**Cooled laboratory incubator, upright**

**Who and why**
- Water, food and microbiology laboratories keep cultures, samples and reagents at a set temperature, some cold, some warm.
- They want one floor-standing cabinet for both.

**Use**
- Holds 4 to 60 °C in rooms of 16 to 30 °C; spread in the load under 2 K at 37 °C.
- Chamber at least 300 L.
- Load stays dark when closed, yet staff can look at every shelf without letting the chamber air out.
- Each shelf carries 8 kg; heights adjust in steps of 50 mm or less.
- Shelves and their supports come out without tools and stand autoclaving at 121 °C. The chamber is wiped with 70% ethanol.
- A 25 mm connector on a lead can be passed in.
- The door locks, opens 120° or more with under 60 N, and survives 120 N at the handle when fully open.

**Site**
- Fits a bay 700 wide, 800 deep and 2150 mm high, including all projections, when shut, back to the wall.
- At most 140 kg, the limit of customers' stair climbers.
- Stays upright with everything open and one loaded shelf drawn.
- No water or drain connection.
- 230 V, 50 Hz, detachable cord for an IEC 60320 C14 inlet; at most 500 W.

**Rules**
- IEC 61010-1; refrigerant, if any, with a warming potential under 150.
- A single control fault must not leave heating without a limit.

**Business**
- 400 a year.
- Factory cost €1,900; all tooling together €50,000.
- We are a mid-sized appliance maker with machining, plastics, sheet-metal, welding, printing, finishing, foaming, refrigeration and electronics departments. Outside suppliers offer castings, forgings, pressings, extrusions, rubber, glass and standard components.

---

## What the walls ask of heating and cooling

A chamber 470 wide, 484 deep and 1620 mm high, less a step of 200 x 180 mm for the machinery, holds 352 L. Foam is 63 mm thick at the sides, 13 at the rear, 50 at the roof and 38 in the door. Area over thickness adds up to about 104 m, so at 0.025 W/mK:

- At 60 °C in a 16 °C room: 104 x 0.025 x 44 = 114 W, or about 160 W with 40% for edges and openings. A 250 W heater leaves power for warm-up.
- At 4 °C in a 30 °C room: 68 W, or about 95 W with edges, plus 4 W from the fan.

Each shelf sees 78 N of load and 11 N of its own weight. I design for 100 N. For the door I take 150 N at the handle.

## Cabinet layout

| Question | Chosen | Rejected, and why |
|---|---|---|
| See in, keep dark | Solid foamed door, glass door behind it | A double-glazed window of 0.72 m² loses 0.72 x 2.8 x 44 = 89 W, against 21 W through foam, and needs a shutter |
| Cold source | R290 compressor, 120 W | Thermoelectric modules at an efficiency near 0.4 need 99 / 0.4 = 248 W to hold 4 °C; the compressor averages 120 x 99 / 160 = 74 W |
| Machinery | Low, at the rear | On top, the hot gas would need a long detour down to the condensate |
| Structure | 0.8 mm skins bonded by foam | Unbonded 1.5 mm skins add 6.3 m² x 0.7 mm of steel, 35 kg, and take 110 kg past the limit |
| Condenser | Wire on tube, on the back | A compact finned block needs another fan; the bay has depth to spare |

The condenser has 0.67 m² of wire and 0.22 m² of tube. At 12 W/m²K, with the wire 86% effective, it sheds about 280 W at 29 K over the room: the compressor's 120 W and 160 W from the chamber. A recess guard and two spacers meet the wall before the pipes do.

## Moving air through a tall chamber

Still air would settle in layers over 1.6 m. A 120 mm fan high in a rear baffle draws air into a duct. It passes the thermal cut-out, heater and evaporator, and returns through five low slots and under the baffle's lower edge. The cut-out sits above the heater, so heat also rises to it if the fan stops.

Condensate collects behind a 12 mm kerb and runs through a drain and duckbill valve into a 1.4 L tray. The compressor's hot-gas line loops through the tray and evaporates the water, so no plumbing is needed.

## A door that seals, swings and stops

The gasket's magnets need a magnetic frame, so the shell is 430 stainless. The chamber is 304, for water and ethanol. A black ABS profile separates the two at the front and breaks the heat path.

The door weighs about 20 kg. It stands on a 12 mm lower pivot and is guided by an upper one. A 10 mm hardened peg, 20 mm from the pivot, stops the swing at 145°. With 150 N at the handle, 546 mm out, the peg takes 150 x 546 / 20 = 4.1 kN. That acts 5.4 mm below its seat and bends it to 225 MPa, which a hardened dowel carries.

The lock's cam drops 10 mm into the door's top edge. The glass door swings on three hinges against a hollow sponge strip. A quarter-turn catch draws it shut.

## Shelves that lift out but do not tip

Four wire shelves slide in channel runners that hook into slotted rails at 42.5 mm pitch. Drawn 220 mm, a shelf has its centre 67 mm ahead of the runners. Two tail pins under the runners' lips hold it level: 100 x 67 / 103 = 65 N on the pair. The 8 mm middle bar carries about 62 N over 428 mm, which gives 66 MPa. The side rods bend most at the runners' front ends: (9.4 x 257 + 31 x 67) / 50 = 90 MPa. Shelves and runners are all 304, so they can be autoclaved.

## Making 400 a year within the tooling budget

Press tools for more than twenty different sheet pieces would use up the €50,000. Laser cutting and a press brake need none. The tooling money goes to small mouldings, extrusion dies and foaming jigs.

| Pieces | Material | Process and what it asks |
|---|---|---|
| Shell, door skin, header, wall ties | 430, mostly 0.8 to 2 mm | Laser, brake; one bend radius per piece |
| Liner, door pan, baffle, rails, runners | 304, 0.8 to 1.5 mm | Laser, brake; holes clear of bends |
| Pivot brackets | 304, 4 and 8 mm | Laser; the lower one's pin seat reamed |
| Shelves | 304 rod and wire | Bent, cut, welded, electropolished |
| Refrigerant pipes | Copper | Bent; few joints |
| Condenser | Mild steel tube and wire, one copper return bend | Bent, cut, joined, painted black |
| Insulation | Rigid polyurethane | Injected through 20 mm holes; walls backed by a jig |
| Gasket; retainers, thermal break | TPE; ABS | Extruded, mitred |
| Handle; catch | PA6-GF30; acetal | Injection moulded; draft, even walls |
| Port plug; drip tray | Silicone; PP | Moulded; vacuum formed |

**Bought:** compressor, drier, accumulator, heater, 85 °C cut-out, fan, probe, touchscreen, lock, inlet, lamp, fasteners and toughened glass, which must be drilled before toughening.

## Closing the case in the right order

1. Weld the shell and set its rivet nuts. As drawn, the back stands 34 mm ahead of the sides' rear flanges, the roof ends short of the header's rear screws, and the base's rear flange cuts through the roller forks; the back must first be moved 34 mm back, and roof and base lengthened to match. Weld the liner with its rails.
2. Push the liner in from the front, fit drain and sleeves, and inject the foam.
3. Fit evaporator, condenser and compressor; braze, evacuate, charge.
4. Fit heater, control board and wiring, then baffle and fan.
5. Add runners, shelves and glass door.
6. Weld and foam the door; fit handle and gasket; hang it.
7. Fit the front panel with screen and lock, and close the header. The cover's outer rear screws also hold the two wall ties.
8. At the customer's, push the cabinet back and screw the ties to the wall, over its top.

## Check against the brief

| Target | Verdict |
|---|---|
| 4 to 60 °C | To be tested; designed for 3 to 70 °C |
| Spread under 2 K | To be tested |
| Chamber 300 L | Met: 352 L, about 316 L of it outside the air duct |
| Dark, visible without air loss | Met: solid door, glass door |
| 8 kg a shelf | Met for an evenly spread load: designed for 100 N, shelf included, at up to 90 MPa against the 190 MPa proof stress of 304 |
| Steps of 50 mm | Met: 42.5 mm |
| Removal without tools, autoclave | Met: hooked and lifted, all 304 |
| Ethanol | To be tested on seals and soldered copper |
| 25 mm connector | Met: 30 mm bore |
| Lock | Met: 10 mm engagement |
| Door 120° | Met: 145° |
| Under 60 N to open | To be tested; estimate 35 N |
| 120 N on the open door | To be tested; the stop peg carries 150 N by the sum above, and the 12 mm pivot pin, loaded 8 mm above its bracket, sees 120 x 546 / 20 x 8 / 170 = 154 MPa, under the 190 MPa of soft 304 |
| Bay 700 x 800 x 2150 | Met: 624 x 702 x 1975 mm over plug, handle, guard and wall ties; the cord, not in the model yet, needs an angled connector for the 37 mm gap at the wall |
| 140 kg | To be tested: design mass 110 kg; the pieces' volumes and densities suggest up to 123 kg |
| Upright when open | To be tested: doors tip with 20 x 0.34 + 8 x 0.28 = 9 kg m, the rest holds with about 82 x 0.25 = 20; a drawn shelf's centre lies over the feet. The 11 kg m left over give way to a forward pull of 11 x 9.81 / 1.325 = 81 N at the handle, so two 2 mm steel angles tie the top of the case to the customer's wall. With 150 N at the handle they hold (150 - 81) x 1.325 / 1.96 = 47 N between them; before release they must be tested with a pull on the open door |
| No plumbing | To be tested: no connection is needed if the heated tray keeps up |
| 230 V, C14 inlet, 500 W | Met: heater 250, compressor 120, fan, lamp and screen 11, together 381 W; rated 400 W |
| IEC 61010-1 | To be tested |
| Refrigerant | Met: R290, with a warming potential of about 3 |
| Heating limited after a fault | To be tested: separate 85 °C cut-out |
| €1,900 and €50,000 | Not costed; served by untooled sheet metal, a fanless condenser and standard refrigeration parts; a priced parts list and tooling quotes are due before release |

**Weak spots still open.** The cut-out protects the cabinet, not a culture at 37 °C. A lower limit set in the controller would share its one probe, so it would be no independent guard; the buyer must be asked whether to add a limiter with its own probe. The rear has the thinnest insulation until the back is moved, which gives it 48 mm. Then the door has, because each extra millimetre there adds depth and weight on the pivot.

design.py (build123d, millimetres) builds the pieces and their assembly, and ends with product, the parts list, where each made piece names the folder of its shop programs. Its other words: bodies: what moves as one, the first standing still; joins: how the copies of a body hold; joints: a tree, each at 0 in the pose drawn; stops: copies that meet at the end of a range; followers: pushed along until they touch; springs: their two ends; order: each copy with the way it comes from, and how far; show: about six seconds of the product at work; bends: pressed aside as the other moves; in_place: wound, tied or threaded where it sits; carries: the load of its use; yearly: how many are made in a year; spec: the ratings, loads, sizes and flows of such a product; harnesses: wires and cables with their ends, holds and runs, cut to length. Part 1 of 3:

FILE: design.py
"""Cooled laboratory incubator, 3 to 70 C: solid door, inner glass door, four wire shelves."""
from math import asin, degrees, radians, tan

from build123d import *


# Sheet. One-off panels share the cabinet's datum: floor level, middle of the front face.
SKIN, GAUGE, STIFF, HEAVY, PLATE, THICK = 0.8, 1, 1.5, 2, 4, 8
LAP, RELIEF = 18, 3 * SKIN
EDGE_R = 3  # inside radius of the upright edges of case and door
PILOT, CLEAR = 2.7, 4  # for 3.5 tapping screws
NUT_D, NUT_L, PASS = 6, 14, 4.5  # closed M4 rivet nuts, and the hole that their screws pass

# Case and chamber
HALF, DEPTH, HEIGHT = 300, 545, 1950
SKIRT, ROOF = 35, 1832
BASE, RECESS_Y, RECESS_Z = 55, 346, 288  # machine recess
BACK = DEPTH - SKIN
WALL_X, WALL_Y, FLOOR, CEILING = 235, 495, 160, 1780
STEP_Y, STEP_Z = 295, 340
MIDDLE = (FLOOR + CEILING) / 2
REBATE, REBATE_SIZE, OPENING = 10, (530, 1636), (464, 1560)  # the front steps back to the liner's frame
BREAK, BREAK_FOOT, BREAK_WALL, FILLER_D = 5, 4.5, 1.5, 20
JAMB, LINER_Y = 240, REBATE + SKIN
PORT, PORT_BORE, PORT_D, PORT_RIM = (215, 948), 30, 40, 4
FEET, FOOT_PITCH = [(-255, 16), (255, 16)], 1.5
ROLLERS, ROLLER_D, FORK_W = [(-255, 500), (255, 500)], 40, 50
COLLAR = {10: 12.5, 6: 8}  # sheet holes of DIN 929 weld nuts
BUMPER_Y, GUARD_X, GUARD_Z, SPACER_X, SPACER_W = 582, 279, (60, 285), 160, 60

# Door
DOOR_X, DOOR_FRONT, DOOR_BACK, DOOR_LOW, DOOR_TOP = 297, -68, -28, 45, 1824
PIVOT, PIN_D, PIN_L, BUSH_D, SHIM = (286, -40), 12, 28, 14, 1
DOOR_SWING = 145
PEG_R, PEG_D, PEG_SEAT, PEG_L, DOOR_PLATE = 20, 10, 9.97, 20, (120, 37, 12)
PEG = (PIVOT[0], PIVOT[1] - PEG_R)
ARM_X, ARM_W, ARM_END, ARM_Z = 279, 30, 118, SKIRT + THICK
UPPER_FIX, FIX_PITCH, SPARE_HOLES = (271, 13), 22, [(-276, 70), (-276, 92)]
GASKET_X, GASKET_LOW, GASKET_TOP, RETAINER_H = 286, 115, 1806, 12  # centre line
GASKET_W, GASKET_H, GASKET_Z = 2 * GASKET_X, GASKET_TOP - GASKET_LOW, (GASKET_LOW + GASKET_TOP) / 2
RETAINER_HOLES = {GASKET_H: range(-800, 801, 320), GASKET_W: range(-220, 221, 220)}
HANDLE, HANDLE_L, HANDLE_W, HANDLE_H, HANDLE_PITCH = (-260, 1325), 180, 27, 52, 150
GRIP_X, GRIP_H = HANDLE_PITCH / 2 - 13, 34

# Glass door
GLASS_X, GLASS_H, GLASS_Y, GLASS_T, GLASS_SWING = 242, 1584, -5, 4, 100
GLASS_FRONT, PANE_HOLE = GLASS_Y - GLASS_T, 8
HINGE, HINGE_PITCH, LEAF_H, LEAF_REACH = (249, -11), 720, 40, 29
HINGE_Z = [MIDDLE + k * HINGE_PITCH for k in (-1, 0, 1)]
LEAF_SCREWS, POST_SCREWS = (-10, 10), (-21, -32)
POST_W, KNUCKLE, LEAF_T, PIN_SEAT, KNOB_TAP = 8, 10, 6, (3.97, 11), (4, 0.7, 10.5)
CATCH, KNOB = (-250, 1137), (-215, 1030)
CATCH_H, SHOULDER, CATCH_TURN, STOP_R = REBATE - GLASS_FRONT + 3.5, 12, 90, POST_SCREWS[0] - POST_SCREWS[1]
SPRING_WIRE, SPRING_D, SPRING_L = 1, 8, 8
SPRING_SEAT = SHOULDER - SKIN - SPRING_L

# Shelves
RAIL_Y, RAIL_D, RAIL_LOW, RAIL_TOP = (70, 360), 10, 385, 1630
SLOT_PITCH, SLOT_H, SLOTS, HOOK_Z, NOTCH, SHIFT = 42.5, 16, 28, 12, 4, 4
RUNNER_Y, LEDGE, EAR, DRAW, DOG_D, TAIL_PIN = sum(RAIL_Y) / 2, 132, 10, 220, 5, 14
SHELF_Z = [430 + 8 * k * SLOT_PITCH for k in range(4)]
SHELF_W, SHELF_D, ROD, WIRE, WIRES, WIRE_PITCH = 436, 380, 8, 3, 15, 28
WIRE_L = SHELF_D + 4

# Air duct
BAFFLE_X, BAFFLE_Y, BAFFLE_LOW, BAFFLE_TOP, HAT_FLANGE = 200, 430, 420, 1630, 21
SHELF_Y = BAFFLE_Y - (SHELF_D + ROD) / 2
FAN_Z, FAN_PITCH, PROBE_X = 1711, 105, -78
OUTLET, OUTLET_Z, OUTLET_PITCH = (50, 100), 500, 75
CARRIER_X, COIL_Y, COIL_D, COIL_PITCH, COIL_PASSES = 170, 473, 8, 40, 8
CARRIER_Y = COIL_Y - COIL_D / 2 - GAUGE
COIL_X, TAIL_Z = COIL_PITCH * (COIL_PASSES - 1) / 2, 180
COLD_Z, WARM_Z = (440, 1120), (1150, 1570)
HEATER_Z, HEATER_H, HEATER_PITCH, HEATER_OFF = 1180, 280, 60, 14
STRAP_X, STRAP_Z = 108, (50, 180)
CUTOUT_Z, CUTOUT_PITCH, DUCT_EARTH = 1525, 24, (145, 1535)
DUCTS, LAMP, LAMP_PITCH, DRAIN = [(-120, 458), (120, 458)], (0, 120), 56, (-200, 460)
DUCT_D, DRAIN_D, GROMMET_D, DRAIN_Z = 18, 12, 12, 125
BUNG_D = 14.6  # 17.5 when free, drawn nearly as fitted

# Refrigeration
COMPRESSOR, MOUNT_H, STUB, STUB_Z = (90, 450), 18, (-95, 25), 170
MOUNTS = [(x, y) for x in (-85, 85) for y in (-35, 35)]  # 170 x 70 compressor base
CONDENSER_Y, CONDENSER_X, CONDENSER_TOP, PASS_PITCH, PASSES = 563, 220, 1720, 66, 21
CONDENSER_H, RISER_X, RISER_Z = PASS_PITCH * (PASSES - 1), 235, 242
STAY_X, STAY_Z, STAY_L, STAY_HOLES = 252, 1015, 1430, (-660, 0, 660)
FINS, FIN_PITCH, FIN_D, FIN_L = 40, 9, 2, CONDENSER_H + 16
CAPILLARY_D, SUCTION_D, COIL_WALL, PIPE_R, SOCKET, LAGGING_D = 2, 6, 0.9, 15, 8, 24
DRIER_L, TRAP_Z, TRAP_L = 100, 350, 80  # drier and accumulator
DRIER_Z, TAIL_L = RISER_Z + SOCKET - DRIER_L, TRAP_Z + SOCKET - TAIL_Z
EXCHANGER_X, EXCHANGER_Y, EXCHANGER_Z = 265, 370, (140, 250)
TRAY, TRAY_SIZE, LOOP_Z = (-150, 445), (250, 170, 40), BASE + 8  # 1.4 litres

# Header
FASCIA, BROW = -55, 32
SCREEN, SCREEN_SIZE, USB, LOCK, SPARE_KEY = (-160, 1891), (116, 80), (-257, 1891), (0, 1869), (133, 1902)
LOCK_L, CAM_L, CAM_T, SENSOR, SENSOR_Z = 15.5, 55, 3, (-30, -44), DOOR_TOP + 1.5
CAM_Y, USB_BODY = FASCIA + LOCK_L, (7.5, 14.5)
LOCK_BORE, BALL_D, BALL_LIFT, DETENT_DEPTH, DETENT_ANGLE = 13.1, 2.5, 0.5, 12.1, 45
BALL_SEAT, DETENT_SPRING = (LOCK_BORE - BALL_D) / 2 + BALL_LIFT, (2.4, 1.5, 9.6)  # outside, bore, fitted length
INLET, CABLE_EXIT = (150, 1895), (271, 1860)
BOARD, BOARD_SIZE, STANDOFF = (0, 280), (150, 110, 1.6), 12
BOARD_HOLES = [(x, y) for x in (-70, 70) for y in (-50, 0, 50)]
CHASSIS_HOLES, EARTHS = [(x, y) for x in (-105, 105) for y in (-65, 65)], [(100, y) for y in (-35, 0, 35)]

# Screw patterns
FASCIA_SCREWS, TAIL_SCREWS = ([(x, y) for x in (-200, 60, 200)] for y in (43, DEPTH - 32))
COVER_SCREWS = [(x, y) for y in (BROW - 8, DEPTH - 10) for x in (-240, 0, 240)]
WALL_TIES, TIE_H = COVER_SCREWS[3::2], 25  # the cover's outer rear screws hold the ties too
SPACER_HOLES = [(s * (SPACER_W / 2 + 12), ROOF - 10) for s in (-1, 1)]
ROOF_SCREWS = [(s * SPACER_X + x, z) for s in (-1, 1) for x, z in SPACER_HOLES]
GUARD_SCREWS = [(s * (GUARD_X + 11), z) for s in (-1, 1) for z in (GUARD_Z[0] + 30, GUARD_Z[1] - 30)]
STAY_SCREWS = [(s * STAY_X, STAY_Z + z) for s in (-1, 1) for z in STAY_HOLES]
LOWER_SCREWS = [(ARM_X, y) for y in (35, 105)]
UPPER_SCREWS = [(UPPER_FIX[0] + s * FIX_PITCH / 2, UPPER_FIX[1]) for s in (-1, 1)]
HEATER_SCREWS = [(s * STRAP_X, HEATER_Z + z) for s in (-1, 1) for z in STRAP_Z]
CUTOUT_SCREWS = [(s * CUTOUT_PITCH / 2, CUTOUT_Z) for s in (-1, 1)]
FAN_SCREWS = [(i * FAN_PITCH / 2, FAN_Z + k * FAN_PITCH / 2) for i in (-1, 1) for k in (-1, 1)]
LAMP_SCREWS = [(s * LAMP_PITCH / 2, LAMP[1]) for s in (-1, 1)]
HANDLE_SCREWS = [(HANDLE[0], HANDLE[1] + s * HANDLE_PITCH / 2) for s in (-1, 1)]
RETAINER_SCREWS = ([(s * GASKET_X, GASKET_Z + z) for s in (-1, 1) for z in RETAINER_HOLES[GASKET_H]]
                   + [(x, z) for z in (GASKET_LOW, GASKET_TOP) for x in RETAINER_HOLES[GASKET_W]])
GLASS_SCREWS = [(HINGE[0] - LEAF_REACH, z + k) for z in HINGE_Z for k in LEAF_SCREWS] + [KNOB]
MOUNT_BOLTS = [(COMPRESSOR[0] + x, COMPRESSOR[1] + y) for x, y in MOUNTS]
TAILS = [(-COIL_X, COIL_Y), (COIL_PITCH - COIL_X, COIL_Y)]  # outlet and inlet, both over the drip tray
# Panels on the chamber's rear wall: half width, front face, span in height, thickness
HATS = {"cold": (CARRIER_X, CARRIER_Y, COLD_Z, GAUGE), "warm": (CARRIER_X, CARRIER_Y, WARM_Z, GAUGE),
        "baffle": (BAFFLE_X, BAFFLE_Y, (BAFFLE_LOW, BAFFLE_TOP), SKIN), "fan": (BAFFLE_X, BAFFLE_Y, (BAFFLE_TOP + 0.5, CEILING - 2), SKIN)}
HAT_SCREWS = {name: [(s * (half + 11), z) for s in (-1, 1) for z in (span[0] + 40, span[1] - 40)] for name, (half, _, span, _) in HATS.items()}
WALL_SCREWS = sum(HAT_SCREWS.values(), [])
DECK_SCREWS = FASCIA_SCREWS + TAIL_SCREWS + [(x, BOARD[1] + y) for x, y in CHASSIS_HOLES]
EARTH_STUDS = [(BOARD[0] + x, BOARD[1] + y) for x, y in EARTHS]

# Where a piece's own +z points
FRONT, REAR, LEFT, RIGHT, DOWN = Rot(90, 0, 0), Rot(-90, 0, 0), Rot(0, -90, 0), Rot(0, 90, 0), Rot(0, 180, 0)
STANDING = (Align.CENTER, Align.CENTER, Align.MIN)
# The top post hangs over its leaf, so that the glass can't be lifted off
POSTS = [Pos(*HINGE, z) * turn * Pos(0, 0, -LEAF_H / 2 - gap) for z, turn, gap in zip(HINGE_Z, (Rot(), Rot(), DOWN), (0.8, 0.8, 1.1))]
POST_HOLES = [(HINGE[0], (post * Pos(0, 0, z)).position.Z) for post in POSTS for z in POST_SCREWS]
CATCH_HOLES = [CATCH, (CATCH[0] - STOP_R, CATCH[1])]
POST_PLATES = [(HINGE[0], (post * Pos(0, 0, sum(POST_SCREWS) / 2)).position.Z) for post in POSTS]
# The lock's detent lies across its plug: one spring between two balls, each with its +z outward
DETENT = Pos(LOCK[0], FASCIA + DETENT_DEPTH, LOCK[1]) * Rot(0, DETENT_ANGLE, 0)
BALLS = [DETENT * turn * Pos(0, 0, BALL_SEAT) for turn in (Rot(), DOWN)]


# ---- Features. A section across X is drawn in (y, z), across Y in (x, z), across Z in (x, y).

def push(face, axis, span, mode=Mode.ADD):
    """Extrudes a section along an axis."""
    plane = {"X": Plane.YZ.offset(span[0]), "Y": Plane.XZ.offset(-span[0]), "Z": Plane.XY.offset(span[0])}[axis]
    extrude(plane * face, span[1] - span[0], dir=getattr(Axis, axis).direction, mode=mode)


def slab(axis, span, size, places=((0, 0),), r=0, mode=Mode.ADD):
    """Rounds of one diameter, or rectangles of one size, at each place."""
    with BuildSketch(mode=Mode.PRIVATE) as section:
        with Locations(*places):
            if not isinstance(size, tuple):
                Circle(size / 2)
            elif r:
                RectangleRounded(*size, r)
            else:
                Rectangle(*size)
    push(section.sketch, axis, span, mode)


def cut(axis, span, size, places=((0, 0),), r=0):
    slab(axis, span, size, places, r, Mode.SUBTRACT)


def pierce(axis, at, size, places, r=0):
    """Holes through the sheet that lies at this coordinate."""
    cut(axis, (at - PLATE, at + PLATE), size, places, r)


def drilled(axis, mouth, floor, d, places=((0, 0),)):
    """Holes that end in the drill's point."""
    k, way = "XYZ".index(axis), getattr(Axis, axis).direction * (floor - mouth)
    cut(axis, sorted((mouth, floor)), d, places)
    with Locations(*[Plane((*p[:k], floor, *p[k:]), z_dir=way) for p in places]):
        Cone(d / 2, 0, 0.3 * d, align=STANDING, mode=Mode.SUBTRACT)


def bent(points, radii):
    """Lines through the points, with an arc at each corner."""
    points = [Vector(p) for p in points]
    edges, at = [], points[0]
    for before, corner, after, r in zip(points, points[1:], points[2:], radii):
        a, b = (corner - before).normalized(), (after - corner).normalized()
        back = r * tan(radians(a.get_angle(b) / 2))
        if (corner - a * back - at).length > 0.001:
            edges.append(Edge.make_line(at, corner - a * back))
        at = corner + b * back
        edges.append(Edge.make_tangent_arc(corner - a * back, a, at))
    return edges + [Edge.make_line(at, points[-1])]


def fold(axis, span, points, t=SKIN, r=0):
    """Sheet with square bends of inside radius r, or else t; the metal lies left of the line through the points."""
    points, r = [Vector(p) for p in points], r or t
    lefts = [Vector(0, 0, 1).cross(b - a).normalized() * t for a, b in zip(points, points[1:])]
    other = [p + a + b for p, a, b in zip(points, [Vector(), *lefts], [*lefts, Vector()])]
    radii = [r + t if a.cross(b).Z > 0 else r for a, b in zip(lefts, lefts[1:])]
    ends = [Edge.make_line(points[k], other[k]) for k in (0, -1)]
    push(Face(Wire(bent(points, radii) + bent(other, [2 * r + t - q for q in radii]) + ends)), axis, span)


def turned(outline):
    """A round piece from its (r, z) outline."""
    with BuildPart() as piece:
        with BuildSketch(Plane.XZ):
            Polygon(*outline, align=None)
        revolve(axis=Axis.Z)
    return piece.part


def tube(d, wall, path):
    """Tube, or rod if it has no wall, along a list of edges."""
    with BuildPart() as piece:
        with BuildSketch(Plane(path[0] @ 0, z_dir=path[0] % 0)):
            Circle(d / 2)
            if wall:
                Circle(d / 2 - wall, mode=Mode.SUBTRACT)
        sweep(path=Wire(path))
    return piece.part


def ring(d, bore, h):
    with BuildPart() as piece:
        slab("Z", (0, h), d)
        if bore:
            cut("Z", (0, h), bore)
    return piece.part


def block(xs, ys, zs, mode=Mode.ADD):
    with Locations(tuple(sum(span) / 2 for span in (xs, ys, zs))):
        Box(*(abs(b - a) for a, b in (xs, ys, zs)), mode=mode)


def both(half):
    """A symmetric outline from one half."""
    return half + [(-u, v) for u, v in reversed(half)]


# ---- Shell

def arm_notch():
    cut("Y", (-1, 3 * HEAVY), (ARM_W + 1, 2 * THICK + 1), [(ARM_X, SKIRT)])


def rebate(margin):
    return tuple(size + 2 * margin for size in REBATE_SIZE)


def doorway():
    pierce("Y", 0, rebate(BREAK), [(0, MIDDLE)])


def make_side(s):
    with BuildPart() as side:
        fold("Z", (SKIRT, ROOF), [(s * JAMB, 0), (s * HALF, 0), (s * HALF, DEPTH), (s * (HALF - LAP), DEPTH)][::s], r=EDGE_R)
        doorway()
        pierce("Y", DEPTH, NUT_D, GUARD_SCREWS)
        if s < 0:
            pierce("X", -HALF, PORT_D + 0.4, [PORT])
            pierce("Y", 0, 6.6, SPARE_HOLES)
        else:
            arm_notch()
    return side.part


def make_roof():
    rear, x = BACK - SKIN, HALF - SKIN
    with BuildPart() as roof:
        fold("X", (0.1 - JAMB, JAMB - 0.1), [(rear, ROOF - LAP), (rear, ROOF), (0, ROOF), (0, CEILING + BREAK)])
        fold("Y", (SKIN + EDGE_R, rear - RELIEF), [(x, ROOF - LAP), (x, ROOF), (-x, ROOF), (-x, ROOF - LAP)])
        doorway()
        pierce("Z", ROOF, DUCT_D + 0.3, DUCTS + [LAMP])
        pierce("Z", ROOF, 6.6, UPPER_SCREWS)
        pierce("Z", ROOF, PILOT, DECK_SCREWS)
        pierce("Z", ROOF, 4.2, EARTH_STUDS)
        pierce("Z", ROOF, NUT_D, FASCIA_SCREWS + TAIL_SCREWS)
        pierce("Y", rear, NUT_D, ROOF_SCREWS)
    return roof.part


def make_back():
    with BuildPart() as back:
        fold("X", (2 * SKIN - HALF, HALF - 2 * SKIN),
             [(RECESS_Y + LAP, BASE + SKIN), (RECESS_Y, BASE + SKIN), (RECESS_Y, RECESS_Z), (BACK, RECESS_Z), (BACK, ROOF)])
        cut("Z", (RECESS_Z, ROOF), (2 * (SKIN + EDGE_R), 12), [(-HALF, DEPTH), (HALF, DEPTH)])  # room for the sides' bends
        pierce("Y", RECESS_Y, FILLER_D, [(0, (BASE + FLOOR) / 2)])  # the foam is injected here
        pierce("Y", BACK, NUT_D, ROOF_SCREWS)
        pierce("Y", BACK, PILOT, STAY_SCREWS)
        pierce("Z", RECESS_Z, GROMMET_D, TAILS)
        pierce("Z", RECESS_Z, DRAIN_D + 3, [DRAIN])
    return back.part


def make_base():
    x, relief = HALF - SKIN, 3 * HEAVY
    with BuildPart() as base:
        fold("X", (relief - x, x - relief), [(BACK, SKIRT), (BACK, BASE), (SKIN, BASE), (SKIN, SKIRT)], HEAVY)
        arm_notch()
        fold("Y", (SKIN + relief, BACK - relief), [(x, SKIRT), (x, BASE), (-x, BASE), (-x, SKIRT)], HEAVY)
        pierce("Z", BASE, COLLAR[10], FEET)
        pierce("Z", BASE, COLLAR[6], MOUNT_BOLTS)
        pierce("Z", BASE, (8, 100), [(COMPRESSOR[0] + x, COMPRESSOR[1]) for x in range(-50, 51, 20)], r=3)  # air for the compressor
    return base.part


def make_kick_plate():
    with BuildPart() as plate:
        block((0.1 - JAMB, JAMB - 0.1), (0, SKIN), (SKIRT, MIDDLE - rebate(BREAK)[1] / 2))
    return plate.part


def bumper(half, y, span, screws):
    """A hat behind the case. It meets the wall before any pipe does, and keeps the condenser's air gap."""
    fold("Z", span, both([(-half - HAT_FLANGE, y), (-half, y), (-half, BUMPER_Y - STIFF)]), STIFF)
    pierce("Y", y, PASS + 0.5, screws)


def make_recess_guard():
    with BuildPart() as guard:
        bumper(GUARD_X, DEPTH, GUARD_Z, GUARD_SCREWS)
        pierce("Y", BUMPER_Y, (9, 170), [(x, sum(GUARD_Z) / 2) for x in range(-200, 201, 20)], r=4)
    return guard.part


def make_wall_spacer():
    with BuildPart() as spacer:
        bumper(SPACER_W / 2, BACK, (ROOF - 30, ROOF - 1), SPACER_HOLES)
    return spacer.part


def make_screw_plate(thread, pitch, t):
    with BuildPart() as plate:
        slab("Z", (0, t), (pitch + 20, 20), r=3)
        cut("Z", (0, t), thread, [(-pitch / 2, 0), (pitch / 2, 0)])
    return plate.part


def make_roller_fork():
    x, top = FORK_W / 2, BASE - HEAVY - ROLLER_D / 2
    with BuildPart() as fork:
        fold("Y", (-20, 20), [(x, -12), (x, top), (-x, top), (-x, -12)], HEAVY)
        cut("X", (-x, x), 8.2)
    return fork.part


# ---- Liner and insulation

LINER_LINE = [(LINER_Y, CEILING), (WALL_Y, CEILING), (WALL_Y, STEP_Z), (STEP_Y, STEP_Z), (STEP_Y, FLOOR), (LINER_Y, FLOOR)]
LINER_OUTLINE = [(y + a * SKIN, z + b * SKIN) for (y, z), (a, b) in zip(LINER_LINE, [(0, 1), (1, 1), (1, -1), (1, -1), (1, -1), (0, -1)])]
LINER_SEAM = (WALL_Y, STEP_Z + 40)


def make_liner_side(port):
    with BuildPart() as side:
        with BuildSketch(Plane.YZ):
            Polygon(*reversed(LINER_OUTLINE), align=None)
        extrude(amount=SKIN)
        if port:
            pierce("X", 0, PORT_D + 0.4, [PORT])
    return side.part


def make_liner_frame():
    with BuildPart() as plate:
        slab("Y", (REBATE, LINER_Y), rebate(BREAK_FOOT), [(0, MIDDLE)])
        pierce("Y", REBATE, OPENING, [(0, MIDDLE)], r=2)
        pierce("Y", REBATE, 5.5, CATCH_HOLES[:1])
        pierce("Y", REBATE, PASS, CATCH_HOLES[1:] + POST_HOLES)
    return plate.part


def make_liner_back():
    with BuildPart() as back:
        fold("X", (-WALL_X, WALL_X), LINER_LINE[:2] + [LINER_SEAM])
        pierce("Z", CEILING, DUCT_D + 0.3, DUCTS + [LAMP])
        pierce("Z", CEILING, PILOT, LAMP_SCREWS)
        pierce("Y", WALL_Y, NUT_D, WALL_SCREWS)
    return back.part


def make_liner_floor():
    with BuildPart() as floor:
        fold("X", (-WALL_X, WALL_X), [LINER_SEAM] + LINER_LINE[2:])
        pierce("Z", STEP_Z, GROMMET_D, TAILS)
        pierce("Z", STEP_Z, DRAIN_D + 0.2, [DRAIN])
    return floor.part


def make_kerb():  # keeps condensate on the step until it finds the flush drain
    with BuildPart() as kerb:
        fold("Z", (STEP_Z, STEP_Z + 12), both([(-WALL_X, BAFFLE_Y + LAP), (-WALL_X, BAFFLE_Y)]))
    return kerb.part


def make_cabinet_foam():  # injected between shell and liner, round all that is set in them
    x, rear, top = HALF - SKIN, BACK - SKIN, ROOF - SKIN
    with BuildPart() as foam:
        slab("Z", (BASE, ROOF - LAP), (2 * x, rear - SKIN), [(0, (rear + SKIN) / 2)], r=EDGE_R)
        slab("Z", (ROOF - LAP, top), (2 * (x - SKIN), rear - 2 * SKIN), [(0, rear / 2)], r=EDGE_R)
        chamfer(foam.edges().group_by(Axis.Z)[-1], SKIN)
        block((-HALF, HALF), (RECESS_Y - SKIN, DEPTH), (BASE, RECESS_Z + SKIN), Mode.SUBTRACT)
        with BuildSketch(Plane.YZ):
            Polygon(*reversed(LINER_OUTLINE), align=None)
        extrude(amount=WALL_X + SKIN, both=True, mode=Mode.SUBTRACT)
        cut("Y", (0, LINER_Y), rebate(BREAK_WALL), [(0, MIDDLE)])
        cut("Y", (REBATE - BREAK_WALL, LINER_Y), rebate(BREAK_FOOT), [(0, MIDDLE)])
        # backing plates
        cut("Y", (LINER_Y, LINER_Y + PLATE), (20, STOP_R + 20), POST_PLATES, r=3)
        cut("Y", (LINER_Y, LINER_Y + PLATE), (STOP_R + 20, 20), [(CATCH[0] - STOP_R / 2, CATCH[1])], r=3)
        cut("Z", (top - THICK, top), (FIX_PITCH + 20, 20), [UPPER_FIX], r=3)
        # sleeves, rivet nuts and the heads of the earth studs
        cut("X", (-HALF, -WALL_X), PORT_D, [PORT])
        cut("Z", (CEILING, top), DUCT_D, DUCTS + [LAMP])
        cut("Z", (RECESS_Z, STEP_Z), DRAIN_D, [DRAIN])
        cut("Y", (WALL_Y, WALL_Y + NUT_L), NUT_D, WALL_SCREWS)
        cut("Y", (BACK - NUT_L, BACK), NUT_D, ROOF_SCREWS + STAY_SCREWS)
        cut("Z", (ROOF - NUT_L, top), NUT_D, DECK_SCREWS)
        cut("Z", (top - 1.5, top), 8.5, EARTH_STUDS)
        cut("Z", (CEILING, CEILING + 10), PILOT, LAMP_SCREWS)
        # waxed plugs keep room for the pipes, the feet and the tips of screws
        cut("Z", (RECESS_Z, STEP_Z), 16, TAILS)
        cut("Z", (BASE, BASE + 40), 12, FEET)
        cut("Y", (LINER_Y, LINER_Y + 2 * PLATE), 5, POST_HOLES + CATCH_HOLES)
    return foam.part


# ---- Mitred frames. Sections: outward from the frame's line, and toward the front.

BREAK_SECTION = [[(9, 0), (9, BREAK_WALL), (0, BREAK_WALL), (0, -REBATE), (BREAK_FOOT, -REBATE), (BREAK_FOOT, BREAK_WALL - REBATE),
                  (BREAK_WALL, BREAK_WALL - REBATE), (BREAK_WALL, 0)]]  # the step: its lip lies on the shell, its foot on the liner's frame
SEAL_TOP = REBATE - GLASS_Y + 1.3  # hollow sponge strip, whose crown the glass presses in
SEAL_SECTION = [[(0, 0), (9, 0), (9, SEAL_TOP - 3), (6, SEAL_TOP), (3, SEAL_TOP), (0, SEAL_TOP - 3)],
                [(2, 2), (7, 2), (7, SEAL_TOP - 3.8), (5.2, SEAL_TOP - 2), (3.8, SEAL_TOP - 2), (2, SEAL_TOP - 3.8)]]
MAGNET_SECTION = [both([(5, 12), (5, 15)])]
RETAINER_SECTION = [both([(10, 0), (10, RETAINER_H), (1.5, RETAINER_H), (1.5, RETAINER_H - 1.5), (8.5, RETAINER_H - 1.5), (8.5, 1.5)])]
GASKET_SECTION = [  # dart, bellows and magnet pocket; the magnet draws the folds 3 either way to follow the frame
    both([(0.8, -5), (2.3, -2), (2.3, -1.5), (1.3, -1.5), (1.3, 0), (10, 0), (10, 2.2), (3, 6), (10, 9.8), (10, 12), (6.2, 12), (6.2, 16.4)]),
    both([(9.2, 1), (9.2, 1.8), (1.5, 6), (9.2, 10.2), (9.2, 11)]), both([(5.1, 12), (5.1, 15.2)])]
(BREAK_W, BREAK_H), (SEAL_W, SEAL_H) = REBATE_SIZE, OPENING


def make_mitred(section, length):
    with BuildPart() as bar:
        with BuildSketch(Plane.YZ):
            Polygon(*section[0], align=None)
            for hollow in section[1:]:
                Polygon(*hollow, align=None, mode=Mode.SUBTRACT)
        extrude(amount=length, both=True)
        with BuildSketch():
            Polygon(*both([(length / 2 - 20, -20), (length / 2 + 20, 20)]), align=None)
        extrude(amount=30, both=True, mode=Mode.INTERSECT)
    return bar.part


def make_retainer(length):
    bar, holes = make_mitred(RETAINER_SECTION, length), [(x, 0) for x in RETAINER_HOLES[length]]
    with BuildPart() as retainer:
        add(bar)
        cut("Z", (0, RETAINER_H), CLEAR, holes)
        cut("Z", (RETAINER_H / 2, RETAINER_H), 2 * CLEAR, holes)  # the screws' heads pass here, under the gasket
    return retainer.part


def frame(y, z, reach, angles):
    """Places of opposite bars of a frame."""
    return [Pos(0, y, z) * Rot(0, a, 0) * Pos(0, 0, reach / 2) * FRONT for a in angles]


UPRIGHT, LEVEL = (-90, 90), (0, 180)


# ---- Door

CORE_Y, CORE_Z = (DOOR_FRONT + GAUGE, DOOR_BACK - SKIN), (DOOR_LOW + SKIN + DOOR_PLATE[2], DOOR_TOP - SKIN - DOOR_PLATE[2])


def cam_slot(z, reach, play):
    pierce("Z", z, (reach + 10, CAM_T + 2 * play), [(LOCK[0] + reach / 2 - 5, CAM_Y + CAM_T / 2)], r=1)


def make_door_skin():
    with BuildPart() as skin:
        fold("Z", (DOOR_LOW, DOOR_TOP), both([(-DOOR_X, DOOR_BACK), (-DOOR_X, DOOR_FRONT)]), GAUGE, EDGE_R)
        pierce("Y", DOOR_FRONT, 5.5, HANDLE_SCREWS)
    return skin.part


def make_door_pan():
    x, lip = DOOR_X - GAUGE, CORE_Y[0]
    with BuildPart() as pan:
        fold("X", (-x, x), [(lip, DOOR_LOW), (DOOR_BACK, DOOR_LOW), (DOOR_BACK, DOOR_TOP), (lip, DOOR_TOP)])
        fillet(pan.edges().filter_by(Axis.Z).group_by(Axis.Y)[0], EDGE_R)
        pierce("Z", DOOR_LOW, FILLER_D, [(0, sum(CORE_Y) / 2)])  # the foam is injected here
        for z in (DOOR_LOW, DOOR_TOP):
            pierce("Z", z, BUSH_D + 0.4, [PIVOT])
        pierce("Z", DOOR_LOW, PEG_D + 0.4, [PEG])
        pierce("Y", DOOR_BACK, 5.5, HANDLE_SCREWS)
        pierce("Y", DOOR_BACK, PILOT, RETAINER_SCREWS)
        cam_slot(DOOR_TOP, 34, 1.5)
    return pan.part


def make_door_plate():
    length, width, t = DOOR_PLATE
    with BuildPart() as plate:
        slab("Z", (0, t), (length, width), [(DOOR_X - GAUGE - PIVOT[0] - length / 2, CORE_Y[0] - PIVOT[1] + width / 2)], r=3)
        cut("Z", (0, t), BUSH_D)
        cut("Z", (0, t), PEG_SEAT, [(0, -PEG_R)])  # press fit for the stop peg
    return plate.part


def make_door_foam():  # injected into the welded door
    x, (length, _, t) = DOOR_X - GAUGE, DOOR_PLATE
    with BuildPart() as foam:
        block((-x, x), CORE_Y, (CORE_Z[0] - t, CORE_Z[1] + t))
        fillet(foam.edges().filter_by(Axis.Z).group_by(Axis.Y)[0], EDGE_R)
        fillet(foam.edges().filter_by(Axis.X).group_by(Axis.Y)[-1], SKIN)
        for span in zip(CORE_Z, (DOOR_LOW, DOOR_TOP)):
            block((x - length, x), CORE_Y, span, Mode.SUBTRACT)
        cut("Y", CORE_Y, SLEEVE[0], HANDLE_SCREWS)
        cut("Y", (DOOR_BACK - 10, DOOR_BACK), PILOT, RETAINER_SCREWS)
        # waxed plugs keep room for the pivot pins and the lock's cam
        for z in CORE_Z:
            cut("Z", (z - 8, z + 8), BUSH_D, [PIVOT])
        cut("Z", (CORE_Z[1], DOOR_TOP), (44, 6), [(LOCK[0] + 12, CAM_Y + CAM_T / 2)], r=1)
    return foam.part


def make_lower_bracket():  # carries the door, and 150 N at the handle against the stop, into the base
    nose, play, left, right = 11, 0.3, ARM_X - ARM_W / 2, ARM_X + ARM_W / 2
    (x, y), sweep_angle = PIVOT, DOOR_SWING - degrees(play / PEG_R)
    with BuildPart() as bracket:
        with BuildSketch():
            Polygon((left, ARM_END), (left, -20), (x - nose, y), (x + nose, y), (x + nose, -8), (right, -3), (right, ARM_END), align=None)
            with Locations(PIVOT):
                Circle(nose)
            SlotArc(Pos(x, y) * Edge.make_circle(PEG_R, start_angle=-90, end_angle=sweep_angle - 90), PEG_D + 2 * play, mode=Mode.SUBTRACT)  # the peg's seat
        extrude(amount=THICK)
        cut("Z", (0, THICK), PIN_D, [PIVOT])
        cut("Z", (0, THICK), 6.6, LOWER_SCREWS)
    return bracket.part


BLOCK = (25, (8, ARM_END), (ARM_Z, BASE - HEAVY))  # width, spans in y and z


def make_hinge_block():
    width, *spans = BLOCK
    with BuildPart() as bar:
        block((ARM_X - width / 2, ARM_X + width / 2), *spans)
        cut("Z", spans[1], 6, LOWER_SCREWS)  # M6
    return bar.part


def make_upper_bracket():
    with BuildPart() as bracket:
        slab("Z", (0, PLATE), (50, 78), [(UPPER_FIX[0], -14)], r=4)
        cut("Z", (0, PLATE), PIN_D + 0.2, [PIVOT])
        cut("Z", (0, PLATE), (6.6, 10.6), UPPER_SCREWS, r=3)  # slots, to set the door parallel to its frame
    return bracket.part


DRAFT = 1.5
SLEEVE = (10, 6, CORE_Y[1] - CORE_Y[0])  # outside, bore and length of the tubes that the handle's screws clamp through the door


def bow(inset):
    """The handle's outside, or a shape that lies this far within it."""
    x, y, top, lean = HANDLE_L / 2 - inset, HANDLE_W / 2 - inset, HANDLE_H - inset, tan(radians(DRAFT))
    shoulder = (x - 2 * lean * top, top - 10)
    with BuildPart() as body:
        with BuildSketch(Plane.XZ) as side:
            with BuildLine():
                Polyline((-shoulder[0], shoulder[1]), (-x, 0), (x, 0), shoulder)
                ThreePointArc(shoulder, (0, top), (-shoulder[0], shoulder[1]))
            make_face()
            fillet(side.vertices().group_by(Axis.Y)[-1], 14 - inset)
        extrude(amount=y + 1, both=True)
        with BuildSketch(Plane.YZ):
            Polygon(*both([(y + lean, -1), (y - 2 * top * lean, 2 * top)]), align=None)
        extrude(amount=x + 1, both=True, mode=Mode.INTERSECT)
        fillet([e for e in body.edges() if abs(e.center().Y) > 1 and e.center().Z > 1], 6 - inset)
    return body.part


def finger_room():
    with BuildPart() as room:
        with BuildSketch(Plane.XZ) as side:
            with BuildLine():
                Polyline((2 - GRIP_X, GRIP_H - 4), (-GRIP_X, -1), (GRIP_X, -1), (GRIP_X - 2, GRIP_H - 4))
                ThreePointArc((GRIP_X - 2, GRIP_H - 4), (0, GRIP_H), (2 - GRIP_X, GRIP_H - 4))
            make_face()
            fillet(side.vertices().group_by(Axis.Y)[-1], 5)
        extrude(amount=HANDLE_L, both=True)
    return room.part


def make_handle():
    wall = 3
    outside, inside, opening = bow(0), bow(wall), finger_room()
    with BuildPart() as pockets:  # cored from behind
        add(inside)
        with BuildSketch(Plane.XZ):
            with Locations((GRIP_X / 3, 0)):  # ribs
                Polygon(*both([(0.2, -1), (1.2, HANDLE_H)]), align=None)
            with Locations((GRIP_X, 0)):  # the legs' inner walls
                Polygon((-1.5, -1), (2, -1), (2.6, HANDLE_H), (-2.4, HANDLE_H), align=None)
            mirror(about=Plane.YZ)
        extrude(amount=HANDLE_W, both=True, mode=Mode.SUBTRACT)
        fillet([e for e in pockets.edges(Select.NEW) if e.center().Z > 1], wall / 2)
        with GridLocations(HANDLE_PITCH, 0, 2, 1):  # screw bosses
            Cone(5.5, 6.1, HANDLE_H, align=STANDING, mode=Mode.SUBTRACT)
        fillet([e for e in pockets.edges(Select.NEW) if e.center().Z > GRIP_H], wall / 3)
    with BuildPart() as handle:
        add(outside)
        add([pockets.part, opening], mode=Mode.SUBTRACT)
        with GridLocations(HANDLE_PITCH, 0, 2, 1):
            Cone(3, 2.5, 40, align=STANDING, mode=Mode.SUBTRACT)  # seats of M5 inserts
    return handle.part


# ---- Glass door

def make_glass():
    with BuildPart() as pane:
        slab("Z", (0, GLASS_T), (2 * GLASS_X, GLASS_H), r=5)
        cut("Z", (0, GLASS_T), PANE_HOLE, [(x, z - MIDDLE) for x, z in GLASS_SCREWS])
    return pane.part


def make_hinge_post():
    with BuildPart() as post:
        block((-POST_W / 2, POST_W / 2), (-POST_W / 2, REBATE - HINGE[1]), (-LEAF_H, 0))
        drilled("Z", 0, -PIN_SEAT[1], PIN_SEAT[0])  # press fit for the pin
        cut("Y", (-POST_W, REBATE - HINGE[1]), 4.3, [(0, z) for z in POST_SCREWS])
    return post.part


LEAF_BACK = LEAF_T - KNUCKLE / 2
LEAF_RAMP = [(-LEAF_REACH - 20, LEAF_BACK), (-LEAF_REACH - 20, LEAF_BACK - 1), (-LEAF_REACH - 5, -KNUCKLE / 2)]  # the outer door's gasket slides up it


def make_hinge_leaf():
    span = (-LEAF_H / 2, LEAF_H / 2)
    with BuildPart() as leaf:
        with BuildSketch():
            Circle(KNUCKLE / 2)
            Polygon((0, LEAF_BACK), *LEAF_RAMP, (0, -KNUCKLE / 2), align=None)
        extrude(amount=LEAF_H / 2, both=True)
        cut("Z", span, 4.2)
        cut("Y", (-KNUCKLE / 2, LEAF_BACK), 4, [(-LEAF_REACH, z) for z in LEAF_SCREWS])  # M4
    return leaf.part


def make_hinge_pad():
    with BuildPart() as pad:
        slab("Z", (0, 1), (40, LEAF_H), r=2)
        cut("Z", (0, 1), 4.5, [(0, z) for z in LEAF_SCREWS])
    return pad.part


def make_catch():
    under, hub, fin, head, arm, half, lead = REBATE - GLASS_FRONT, 7, 2.4, 7, 30, 6, 2.4
    aside = degrees(asin((head + fin - 0.3) / 2 / STOP_R))
    with BuildPart() as catch:
        with BuildSketch(Plane.XY.offset(CATCH_H)):
            RectangleRounded(arm, 2 * half, 3, align=(Align.MIN, Align.CENTER))
        extrude(amount=under - CATCH_H, taper=1)
        with BuildSketch(Plane.YZ):  # lead-ins at the side and the tip draw the glass onto its seal
            Polygon((-half, under), (1, under), (-half, under + lead), align=None)
        extrude(amount=arm, mode=Mode.SUBTRACT)
        with BuildSketch(Plane.XZ):
            Polygon((arm - half - 1, under), (arm, under), (arm, under + lead), align=None)
        extrude(amount=half, both=True, mode=Mode.SUBTRACT)
        with BuildSketch(Plane.XY.offset(CATCH_H)) as stem:  # two fins meet the stop screw's head
            Circle(hub)
            for a in (180 + aside, 180 - CATCH_TURN - aside):
                Rectangle(STOP_R + 1.5, fin, rotation=a, align=(Align.MIN, Align.CENTER))
            fillet(stem.vertices().sort_by_distance((0, 0))[:4], 1)
        extrude(amount=-CATCH_H, taper=0.6)
        with BuildSketch(Plane.XY.offset(CATCH_H)), Locations((17, 0)):  # finger grip
            SlotOverall(20, 2.6)
        extrude(amount=12, taper=1)
        fillet(catch.faces().filter_by(Plane.XY).sort_by(Axis.Z)[-2].inner_wires()[0].edges(), 1)
        cut("Z", (0, SPRING_SEAT), 5.3)
        with Locations((0, 0, SPRING_SEAT)):  # the spring and the screw's head lie in the hub
            Cone(4.6, 4.8, CATCH_H - SPRING_SEAT, align=STANDING, mode=Mode.SUBTRACT)
    return catch.part


# ---- Shelves

def make_rail():
    slots = [(0, SHELF_Z[0] - ROD / 2 + HOOK_Z + SLOT_H / 2 + k * SLOT_PITCH) for k in range(SLOTS)]
    with BuildPart() as rail:
        fold("Z", (RAIL_LOW, RAIL_TOP), [(GAUGE, -22), (GAUGE, -10), (RAIL_D, -10), (RAIL_D, 10), (GAUGE, 10), (GAUGE, 22)], GAUGE)
        pierce("X", RAIL_D, (3 + 2 * SHIFT, SLOT_H), slots, r=0.5)
        pierce("X", RAIL_D, (NOTCH, SLOT_H + 2 * NOTCH), slots)  # keyway
    return rail.part


def make_runner():
    """The left channel. Its lip keeps the drawn shelf level, and the ear on its ledge stops it.
    The rear hook's T passes the keyway and slides back, where it can neither rise nor leave; the front hook then drops into its notch."""
    t, high, play = STIFF, 2 * ROD + 1, 0.5
    reach, root, low, top = (RAIL_Y[1] - RAIL_Y[0] + t) / 2, LEDGE + 2, HOOK_Z - NOTCH, HOOK_Z + SLOT_H - play
    hooks = [(-1, reach, (low, low + 8), (low - NOTCH, low + 8)), (1, reach + SHIFT, (HOOK_Z, top), (low + play, top + NOTCH))]
    with BuildPart() as runner:
        fold("Y", (-LEDGE, LEDGE), [(10, high + t), (0, high + t), (0, -t), (14, -t)], t)
        block((14, 26), (-LEDGE, EAR - LEDGE), (-t, 0))
        block((0, t), (-root, root), (t + 1, high - t - 1))
        for s, y, neck, head in hooks:
            block((0, t), (s * root, s * (y - 2 * t - 1)), (-8, HOOK_Z))  # a heel leans on the rail
            fold("Z", neck, [(t, s * root), (t, s * y), (-8, s * y)][::s], t)
            block((-8, -t - 0.1), (s * y, s * (y - t)), head)
    return runner.part


def serpentine(lines, ends):
    """Corners of a tube that runs to and fro between two ends, as (line, end)."""
    return [(at, end) for k, at in enumerate(lines) for end in ends[::-1 if k % 2 else 1]]


def exchanger(y):
    """The hairpin along which the capillary is soldered to the suction line, from its cold end."""
    return [(EXCHANGER_X, y, z) for z in EXCHANGER_Z]


COIL_LINE = [(x, COIL_Y, z) for x, z in serpentine([COIL_X - k * COIL_PITCH for k in range(COIL_PASSES)], (COLD_Z[0] + 15, COLD_Z[1] - 15))]
PASS_LINE = [(x, CONDENSER_Y, z) for z, x in serpentine([CONDENSER_TOP - k * PASS_PITCH for k in range(PASSES)], (-CONDENSER_X, CONDENSER_X))]
RETURN = 17  # the corner at which a brazed return bend joins the two serpentines
MOUTHS = [(x - PASS_PITCH / 2 - 2, y, z) for x, y, z in PASS_LINE[RETURN:RETURN + 2]]
SPIGOTS = [(x - SOCKET, y, z) for x, y, z in MOUTHS]
STUB_X, SUCTION_Y, DISCHARGE_Y = COMPRESSOR[0] + STUB[0] + SOCKET, COMPRESSOR[1] - STUB[1], COMPRESSOR[1] + STUB[1]
(LOW_Z, HIGH_Z), CAPILLARY_Y = EXCHANGER_Z, EXCHANGER_Y + (SUCTION_D + CAPILLARY_D) / 2
DROP_X, FEED_Z = STUB_X - 58, COLD_Z[0] - 25
TRAY_LOOP = [(DROP_X, DISCHARGE_Y), (DROP_X, 400), (-170, 400), (-170, 500), (-RISER_X, 500)]  # hot gas evaporates the condensate
# Bent rod and tube: diameter, wall, bend radius, corners
TUBES = {
    "Shelf frame": (ROD, 0, 16, [(x, y, 0) for x, y in both([(0.1, SHELF_D / 2), (SHELF_W / 2, SHELF_D / 2), (SHELF_W / 2, -SHELF_D / 2)])]),
    # it meets the runner's ear, and passes over it when the shelf's front is lifted
    "Shelf stop": (DOG_D, 0, 7.5, [(-3, 0, (ROD + DOG_D) / 2), (14, 0, (ROD + DOG_D) / 2), (14, 0, -ROD / 2 - 2.5)]),
    "Evaporator tube": (COIL_D, COIL_WALL, COIL_PITCH / 2, [(*TAILS[1], TAIL_Z), (*TAILS[1], FEED_Z), (COIL_X, COIL_Y, FEED_Z), *COIL_LINE[1:-1],
                        (*TAILS[0], TRAP_Z + TRAP_L - SOCKET)]),
    "Condenser tube": (6, 0.7, PASS_PITCH / 2, [(-RISER_X, CONDENSER_Y, RISER_Z), (-RISER_X, CONDENSER_Y, CONDENSER_TOP),
                       *PASS_LINE[1:RETURN], MOUTHS[0]]),
    "Return bend": (4.5, 0.6, PASS_PITCH / 2, [SPIGOTS[0], *PASS_LINE[RETURN:RETURN + 2], SPIGOTS[1]]),
    "Lower condenser tube": (6, 0.7, PASS_PITCH / 2, [MOUTHS[1], *PASS_LINE[RETURN + 2:-1],
                             (RISER_X, CONDENSER_Y, CONDENSER_TOP - CONDENSER_H), (RISER_X, CONDENSER_Y, RISER_Z)]),
    "Suction line": (SUCTION_D, 0.7, PIPE_R, [(*TAILS[0], TAIL_Z + SOCKET), (*TAILS[0], LOW_Z), (-COIL_X, EXCHANGER_Y, LOW_Z), *exchanger(EXCHANGER_Y),
                     (DROP_X, EXCHANGER_Y, HIGH_Z), (DROP_X, SUCTION_Y, HIGH_Z), (DROP_X, SUCTION_Y, STUB_Z), (STUB_X, SUCTION_Y, STUB_Z)]),
    "Capillary": (CAPILLARY_D, 0.7, PIPE_R, [(*TAILS[1], TAIL_Z + 2 * SOCKET), (*TAILS[1], LOW_Z), (TAILS[1][0], CAPILLARY_Y, LOW_Z), *exchanger(CAPILLARY_Y),
                  (-20, CAPILLARY_Y, HIGH_Z), (-20, COIL_Y, HIGH_Z), (RISER_X, COIL_Y, HIGH_Z), (RISER_X, COIL_Y, DRIER_Z - 30),
                  (RISER_X, CONDENSER_Y, DRIER_Z - 30), (RISER_X, CONDENSER_Y, DRIER_Z + SOCKET)]),
    "Discharge line": (4.5, 0.6, PIPE_R, [(STUB_X, DISCHARGE_Y, STUB_Z), (*TRAY_LOOP[0], STUB_Z), *[(*p, LOOP_Z) for p in TRAY_LOOP], (*TRAY_LOOP[-1], LOW_Z),
                       (-RISER_X, CONDENSER_Y, LOW_Z), (-RISER_X, CONDENSER_Y, RISER_Z + SOCKET)]),
}


def make_tube(name):
    d, wall, r, corners = TUBES[name]
    return tube(d, wall, bent(corners, [r] * len(corners)))


def make_lagging():  # foam tape on the cold pipes, from the recess's roof to the exchanger
    corners = [(0, COIL_Y, RECESS_Z - 2), (0, COIL_Y, LOW_Z), (0, CAPILLARY_Y + PIPE_R, LOW_Z)]
    return tube(LAGGING_D, (LAGGING_D - COIL_D) / 2, bent(corners, [PIPE_R]))


# ---- Air duct and refrigeration

def hat(name):
    """A panel that stands off the chamber's rear wall on two screwed flanges."""
    half, y, span, t = HATS[name]
    fold("Z", span, both([(-half - HAT_FLANGE, WALL_Y - t), (-half, WALL_Y - t), (-half, y)]), t)
    pierce("Y", WALL_Y, PASS + 0.5, HAT_SCREWS[name])


def make_baffle():
    with BuildPart() as baffle:
        hat("baffle")
        pierce("Y", BAFFLE_Y, OUTLET, [(k * OUTLET_PITCH, OUTLET_Z) for k in range(-2, 3)], r=4)
    return baffle.part


def make_fan_panel():
    with BuildPart() as panel:
        hat("fan")
        pierce("Y", BAFFLE_Y, 116, [(0, FAN_Z)])
        pierce("Y", BAFFLE_Y, 5.3, FAN_SCREWS)
        pierce("Y", BAFFLE_Y, 8.3, [(PROBE_X, FAN_Z)])
    return panel.part


def make_fan_guard():
    corners = [(x, z - FAN_Z) for x, z in FAN_SCREWS]
    with BuildPart() as guard:
        with BuildSketch():
            for r in range(61, 20, -8):
                Circle(r)
                Circle(r - 2, mode=Mode.SUBTRACT)
            Circle(13)
            for a in (45, -45):
                Rectangle(148, 5, rotation=a)
            with Locations(*corners):
                Circle(6)
                Circle(2.65, mode=Mode.SUBTRACT)
        extrude(amount=GAUGE)
    return guard.part


def make_evaporator_plate():
    with BuildPart() as plate:
        hat("cold")
    return plate.part


def make_heater_shield():
    with BuildPart() as shield:
        hat("warm")
        pierce("Y", CARRIER_Y, PILOT, HEATER_SCREWS + CUTOUT_SCREWS)
        pierce("Y", CARRIER_Y, 4, [DUCT_EARTH])
    return shield.part


def make_condenser_stay():  # carries the hairpins and a whole end leg of the condenser
    top = CONDENSER_Y - 3 - BACK
    with BuildPart() as stay:
        fold("Z", (-STAY_L / 2, STAY_L / 2), [(-70, top - GAUGE), (-10, top - GAUGE), (-10, 0), (8, 0)], GAUGE)
        pierce("Y", 0, 4.5, [(0, z) for z in STAY_HOLES])
    return stay.part


TRAY_WALL = 1.4


def tray_form(inset):
    """The tray upside down, rim on z = 0."""
    with BuildPart() as form:
        with BuildSketch():
            RectangleRounded(TRAY_SIZE[0] - 2 * inset, TRAY_SIZE[1] - 2 * inset, 20 - inset)
        extrude(amount=TRAY_SIZE[2] - inset, taper=8)
        fillet(form.edges().group_by(Axis.Z)[-1], 8 - inset)
    return form.part


def make_drip_tray():
    outside, inside = tray_form(0), tray_form(TRAY_WALL)
    with BuildPart() as tray:
        add(outside)
        slab("Z", (0, TRAY_WALL), (TRAY_SIZE[0] + 12, TRAY_SIZE[1] + 12))
        add(inside, mode=Mode.SUBTRACT)
    return tray.part

# ---- Turned pieces: outside as (r, z) from the small end, and bore. z = 0 is the face that seats.

def flanged(d, length, rim, high, edge=0.5):
    return [(d / 2 - edge, -length), (d / 2, edge - length), (d / 2, 0), (rim / 2, 0), (rim / 2, high)]


PORT_L, PORT_THREAD = HALF - WALL_X + 7, 12  # M40 x 1.5
TURNED = {
    "Pivot pin": ([(PIN_D / 2 - 2, 0), (PIN_D / 2 - 0.03, 2), (PIN_D / 2 - 0.03, PIN_L)], 0),  # cold-drawn bar, chamfered for its weld
    "Roller": ([(ROLLER_D / 2 - 0.5, -22.7), (ROLLER_D / 2, -22.2), (ROLLER_D / 2, 22.7)], 8.2),
    "Port sleeve": (flanged(PORT_D, PORT_L, 56, PORT_RIM, 1.2), PORT_BORE),
    "Lead-through": (flanged(DUCT_D, ROOF - CEILING, 24, 2), 14),
    "Reducer": (flanged(6.1, SOCKET, COIL_D, 3), 2.1),
    "Knob": ([(6.5, 0), (6.5, 8), (10, 11), (10, 16)], 0),
}


def make_turned(name):
    outside, bore = TURNED[name]
    return turned([(bore / 2, outside[0][1]), *outside, (bore / 2, outside[-1][1])])


def make_knob():
    blank = make_turned("Knob")
    with BuildPart() as knob:
        add(blank)
        cut("Z", (0, KNOB_TAP[2]), KNOB_TAP[0])  # M4
        cut("Z", (0, KNOB_TAP[2] + 2), KNOB_TAP[0] - KNOB_TAP[1])
    return knob.part


PLUG_STEM, PLUG_NECK, PLUG_HEAD, PLUG_R = 20, 12, 8, 27


def make_port_plug():
    r, top = PORT_BORE / 2, PLUG_NECK + PLUG_HEAD
    with BuildPart() as plug:
        with BuildSketch(Plane.XZ) as half:
            Polygon((0, PLUG_NECK - 1), (r - 5.2, PLUG_NECK - 1), (r - 4.6, -PLUG_STEM), (r - 0.8, -PLUG_STEM), (r + 0.25, -5), (r + 0.25, 0), (r + 3, 0),
                    (r + 3.5, PLUG_NECK), (PLUG_R, PLUG_NECK), (PLUG_R - 0.3, top), (0, top), align=None)  # hollow stem
            fillet(half.vertices().group_by(Axis.Y)[-1].sort_by(Axis.X)[-1], 3)
        revolve(axis=Axis.Z)
    return plug.part


# ---- Header

def make_fascia():  # a tray that lies flush in the cover's open front
    x, top = HALF - SKIN - 0.2, HEIGHT - SKIN
    with BuildPart() as fascia:
        fold("Z", (ROOF + RELIEF, top - RELIEF), both([(-x, FASCIA + LAP), (-x, FASCIA)]))
        fold("X", (RELIEF - x, x - RELIEF), [(BROW, top), (FASCIA, top), (FASCIA, ROOF), (52, ROOF)])
        block((UPPER_FIX[0] - 27, HALF), (FASCIA, 52), (ROOF, ROOF + RELIEF), Mode.SUBTRACT)  # room for the upper bracket
        pierce("Y", FASCIA, (SCREEN_SIZE[0] - 7, SCREEN_SIZE[1] - 7), [SCREEN], r=1)
        pierce("Y", FASCIA, tuple(size + 0.3 for size in USB_BODY), [USB], r=1)
        with BuildSketch(Plane.XZ.offset(-FASCIA)):  # 19 x 16 double-D hole of a cam lock
            with Locations(LOCK):
                Circle(9.65)
                Rectangle(16.3, 20, mode=Mode.INTERSECT)
        extrude(amount=-SKIN, mode=Mode.SUBTRACT)
        cam_slot(ROOF, 45, 0.5)  # backs the cam when the locked door is pulled
        pierce("Z", ROOF, 8.3, [SENSOR])
        pierce("Z", ROOF, PASS, FASCIA_SCREWS)
        pierce("Z", top, NUT_D, COVER_SCREWS[:3])
    return fascia.part


def make_header_back():
    top = HEIGHT - SKIN
    with BuildPart() as back:
        fold("X", (RELIEF - HALF, HALF - RELIEF), [(DEPTH - 42, ROOF), (DEPTH, ROOF), (DEPTH, top), (DEPTH - LAP, top)])
        pierce("Y", DEPTH, (47.4, 27.4), [INLET], r=0.5)
        pierce("Y", DEPTH, 12.3, [CABLE_EXIT])  # M12 cable gland
        pierce("Y", DEPTH, (3, 60), [(x, INLET[1]) for x in range(-240, 1, 15)], r=1)
        pierce("Z", ROOF, PASS, TAIL_SCREWS)
        pierce("Z", top, NUT_D, COVER_SCREWS[3:])
    return back.part


def make_header_cover():
    with BuildPart() as cover:
        fold("Y", (FASCIA, DEPTH), [(HALF, ROOF + 0.5), (HALF, HEIGHT), (-HALF, HEIGHT), (-HALF, ROOF + 0.5)])
        pierce("Z", HEIGHT, PASS + 0.5, COVER_SCREWS)
    return cover.part


def make_wall_tie():  # keeps the case upright when the open door is pulled; its upright is screwed to the wall from the front
    with BuildPart() as tie:
        fold("X", (-15, 15), [(DEPTH - 20, HEIGHT), (BUMPER_Y, HEIGHT), (BUMPER_Y, HEIGHT + TIE_H)], HEAVY)
        pierce("Z", HEIGHT, PASS + 0.5, [(0, WALL_TIES[0][1])])
        pierce("Y", BUMPER_Y, 5.5, [(0, HEIGHT + 14)])  # for a 5 mm wall screw
    return tie.part


SCREEN_D, SCREEN_SCREWS, SCREEN_PLUG = 22, (-25, 25), 35
CLAMP_Y = SCREEN_D + GAUGE + 0.3  # the screws spring the clamp down by this gap


def make_screen_clamp():
    z, y = SCREEN_SIZE[1] / 2, CLAMP_Y
    with BuildPart() as clamp:
        fold("X", (-15, 15), [(SKIN, -z), (y, -z), (y, z), (SKIN, z)], GAUGE)
        pierce("Y", y, 3.4, [(0, k) for k in SCREEN_SCREWS])
    return clamp.part


def make_lock_cam():
    with BuildPart() as cam:
        with BuildSketch():
            with Locations(((CAM_L - 8) / 2, 0)):
                SlotCenterToCenter(CAM_L - 8, 16)
            Rectangle(7.2, 7.2, mode=Mode.SUBTRACT)  # the lock's 7 mm square drive
        extrude(amount=CAM_T)
    return cam.part
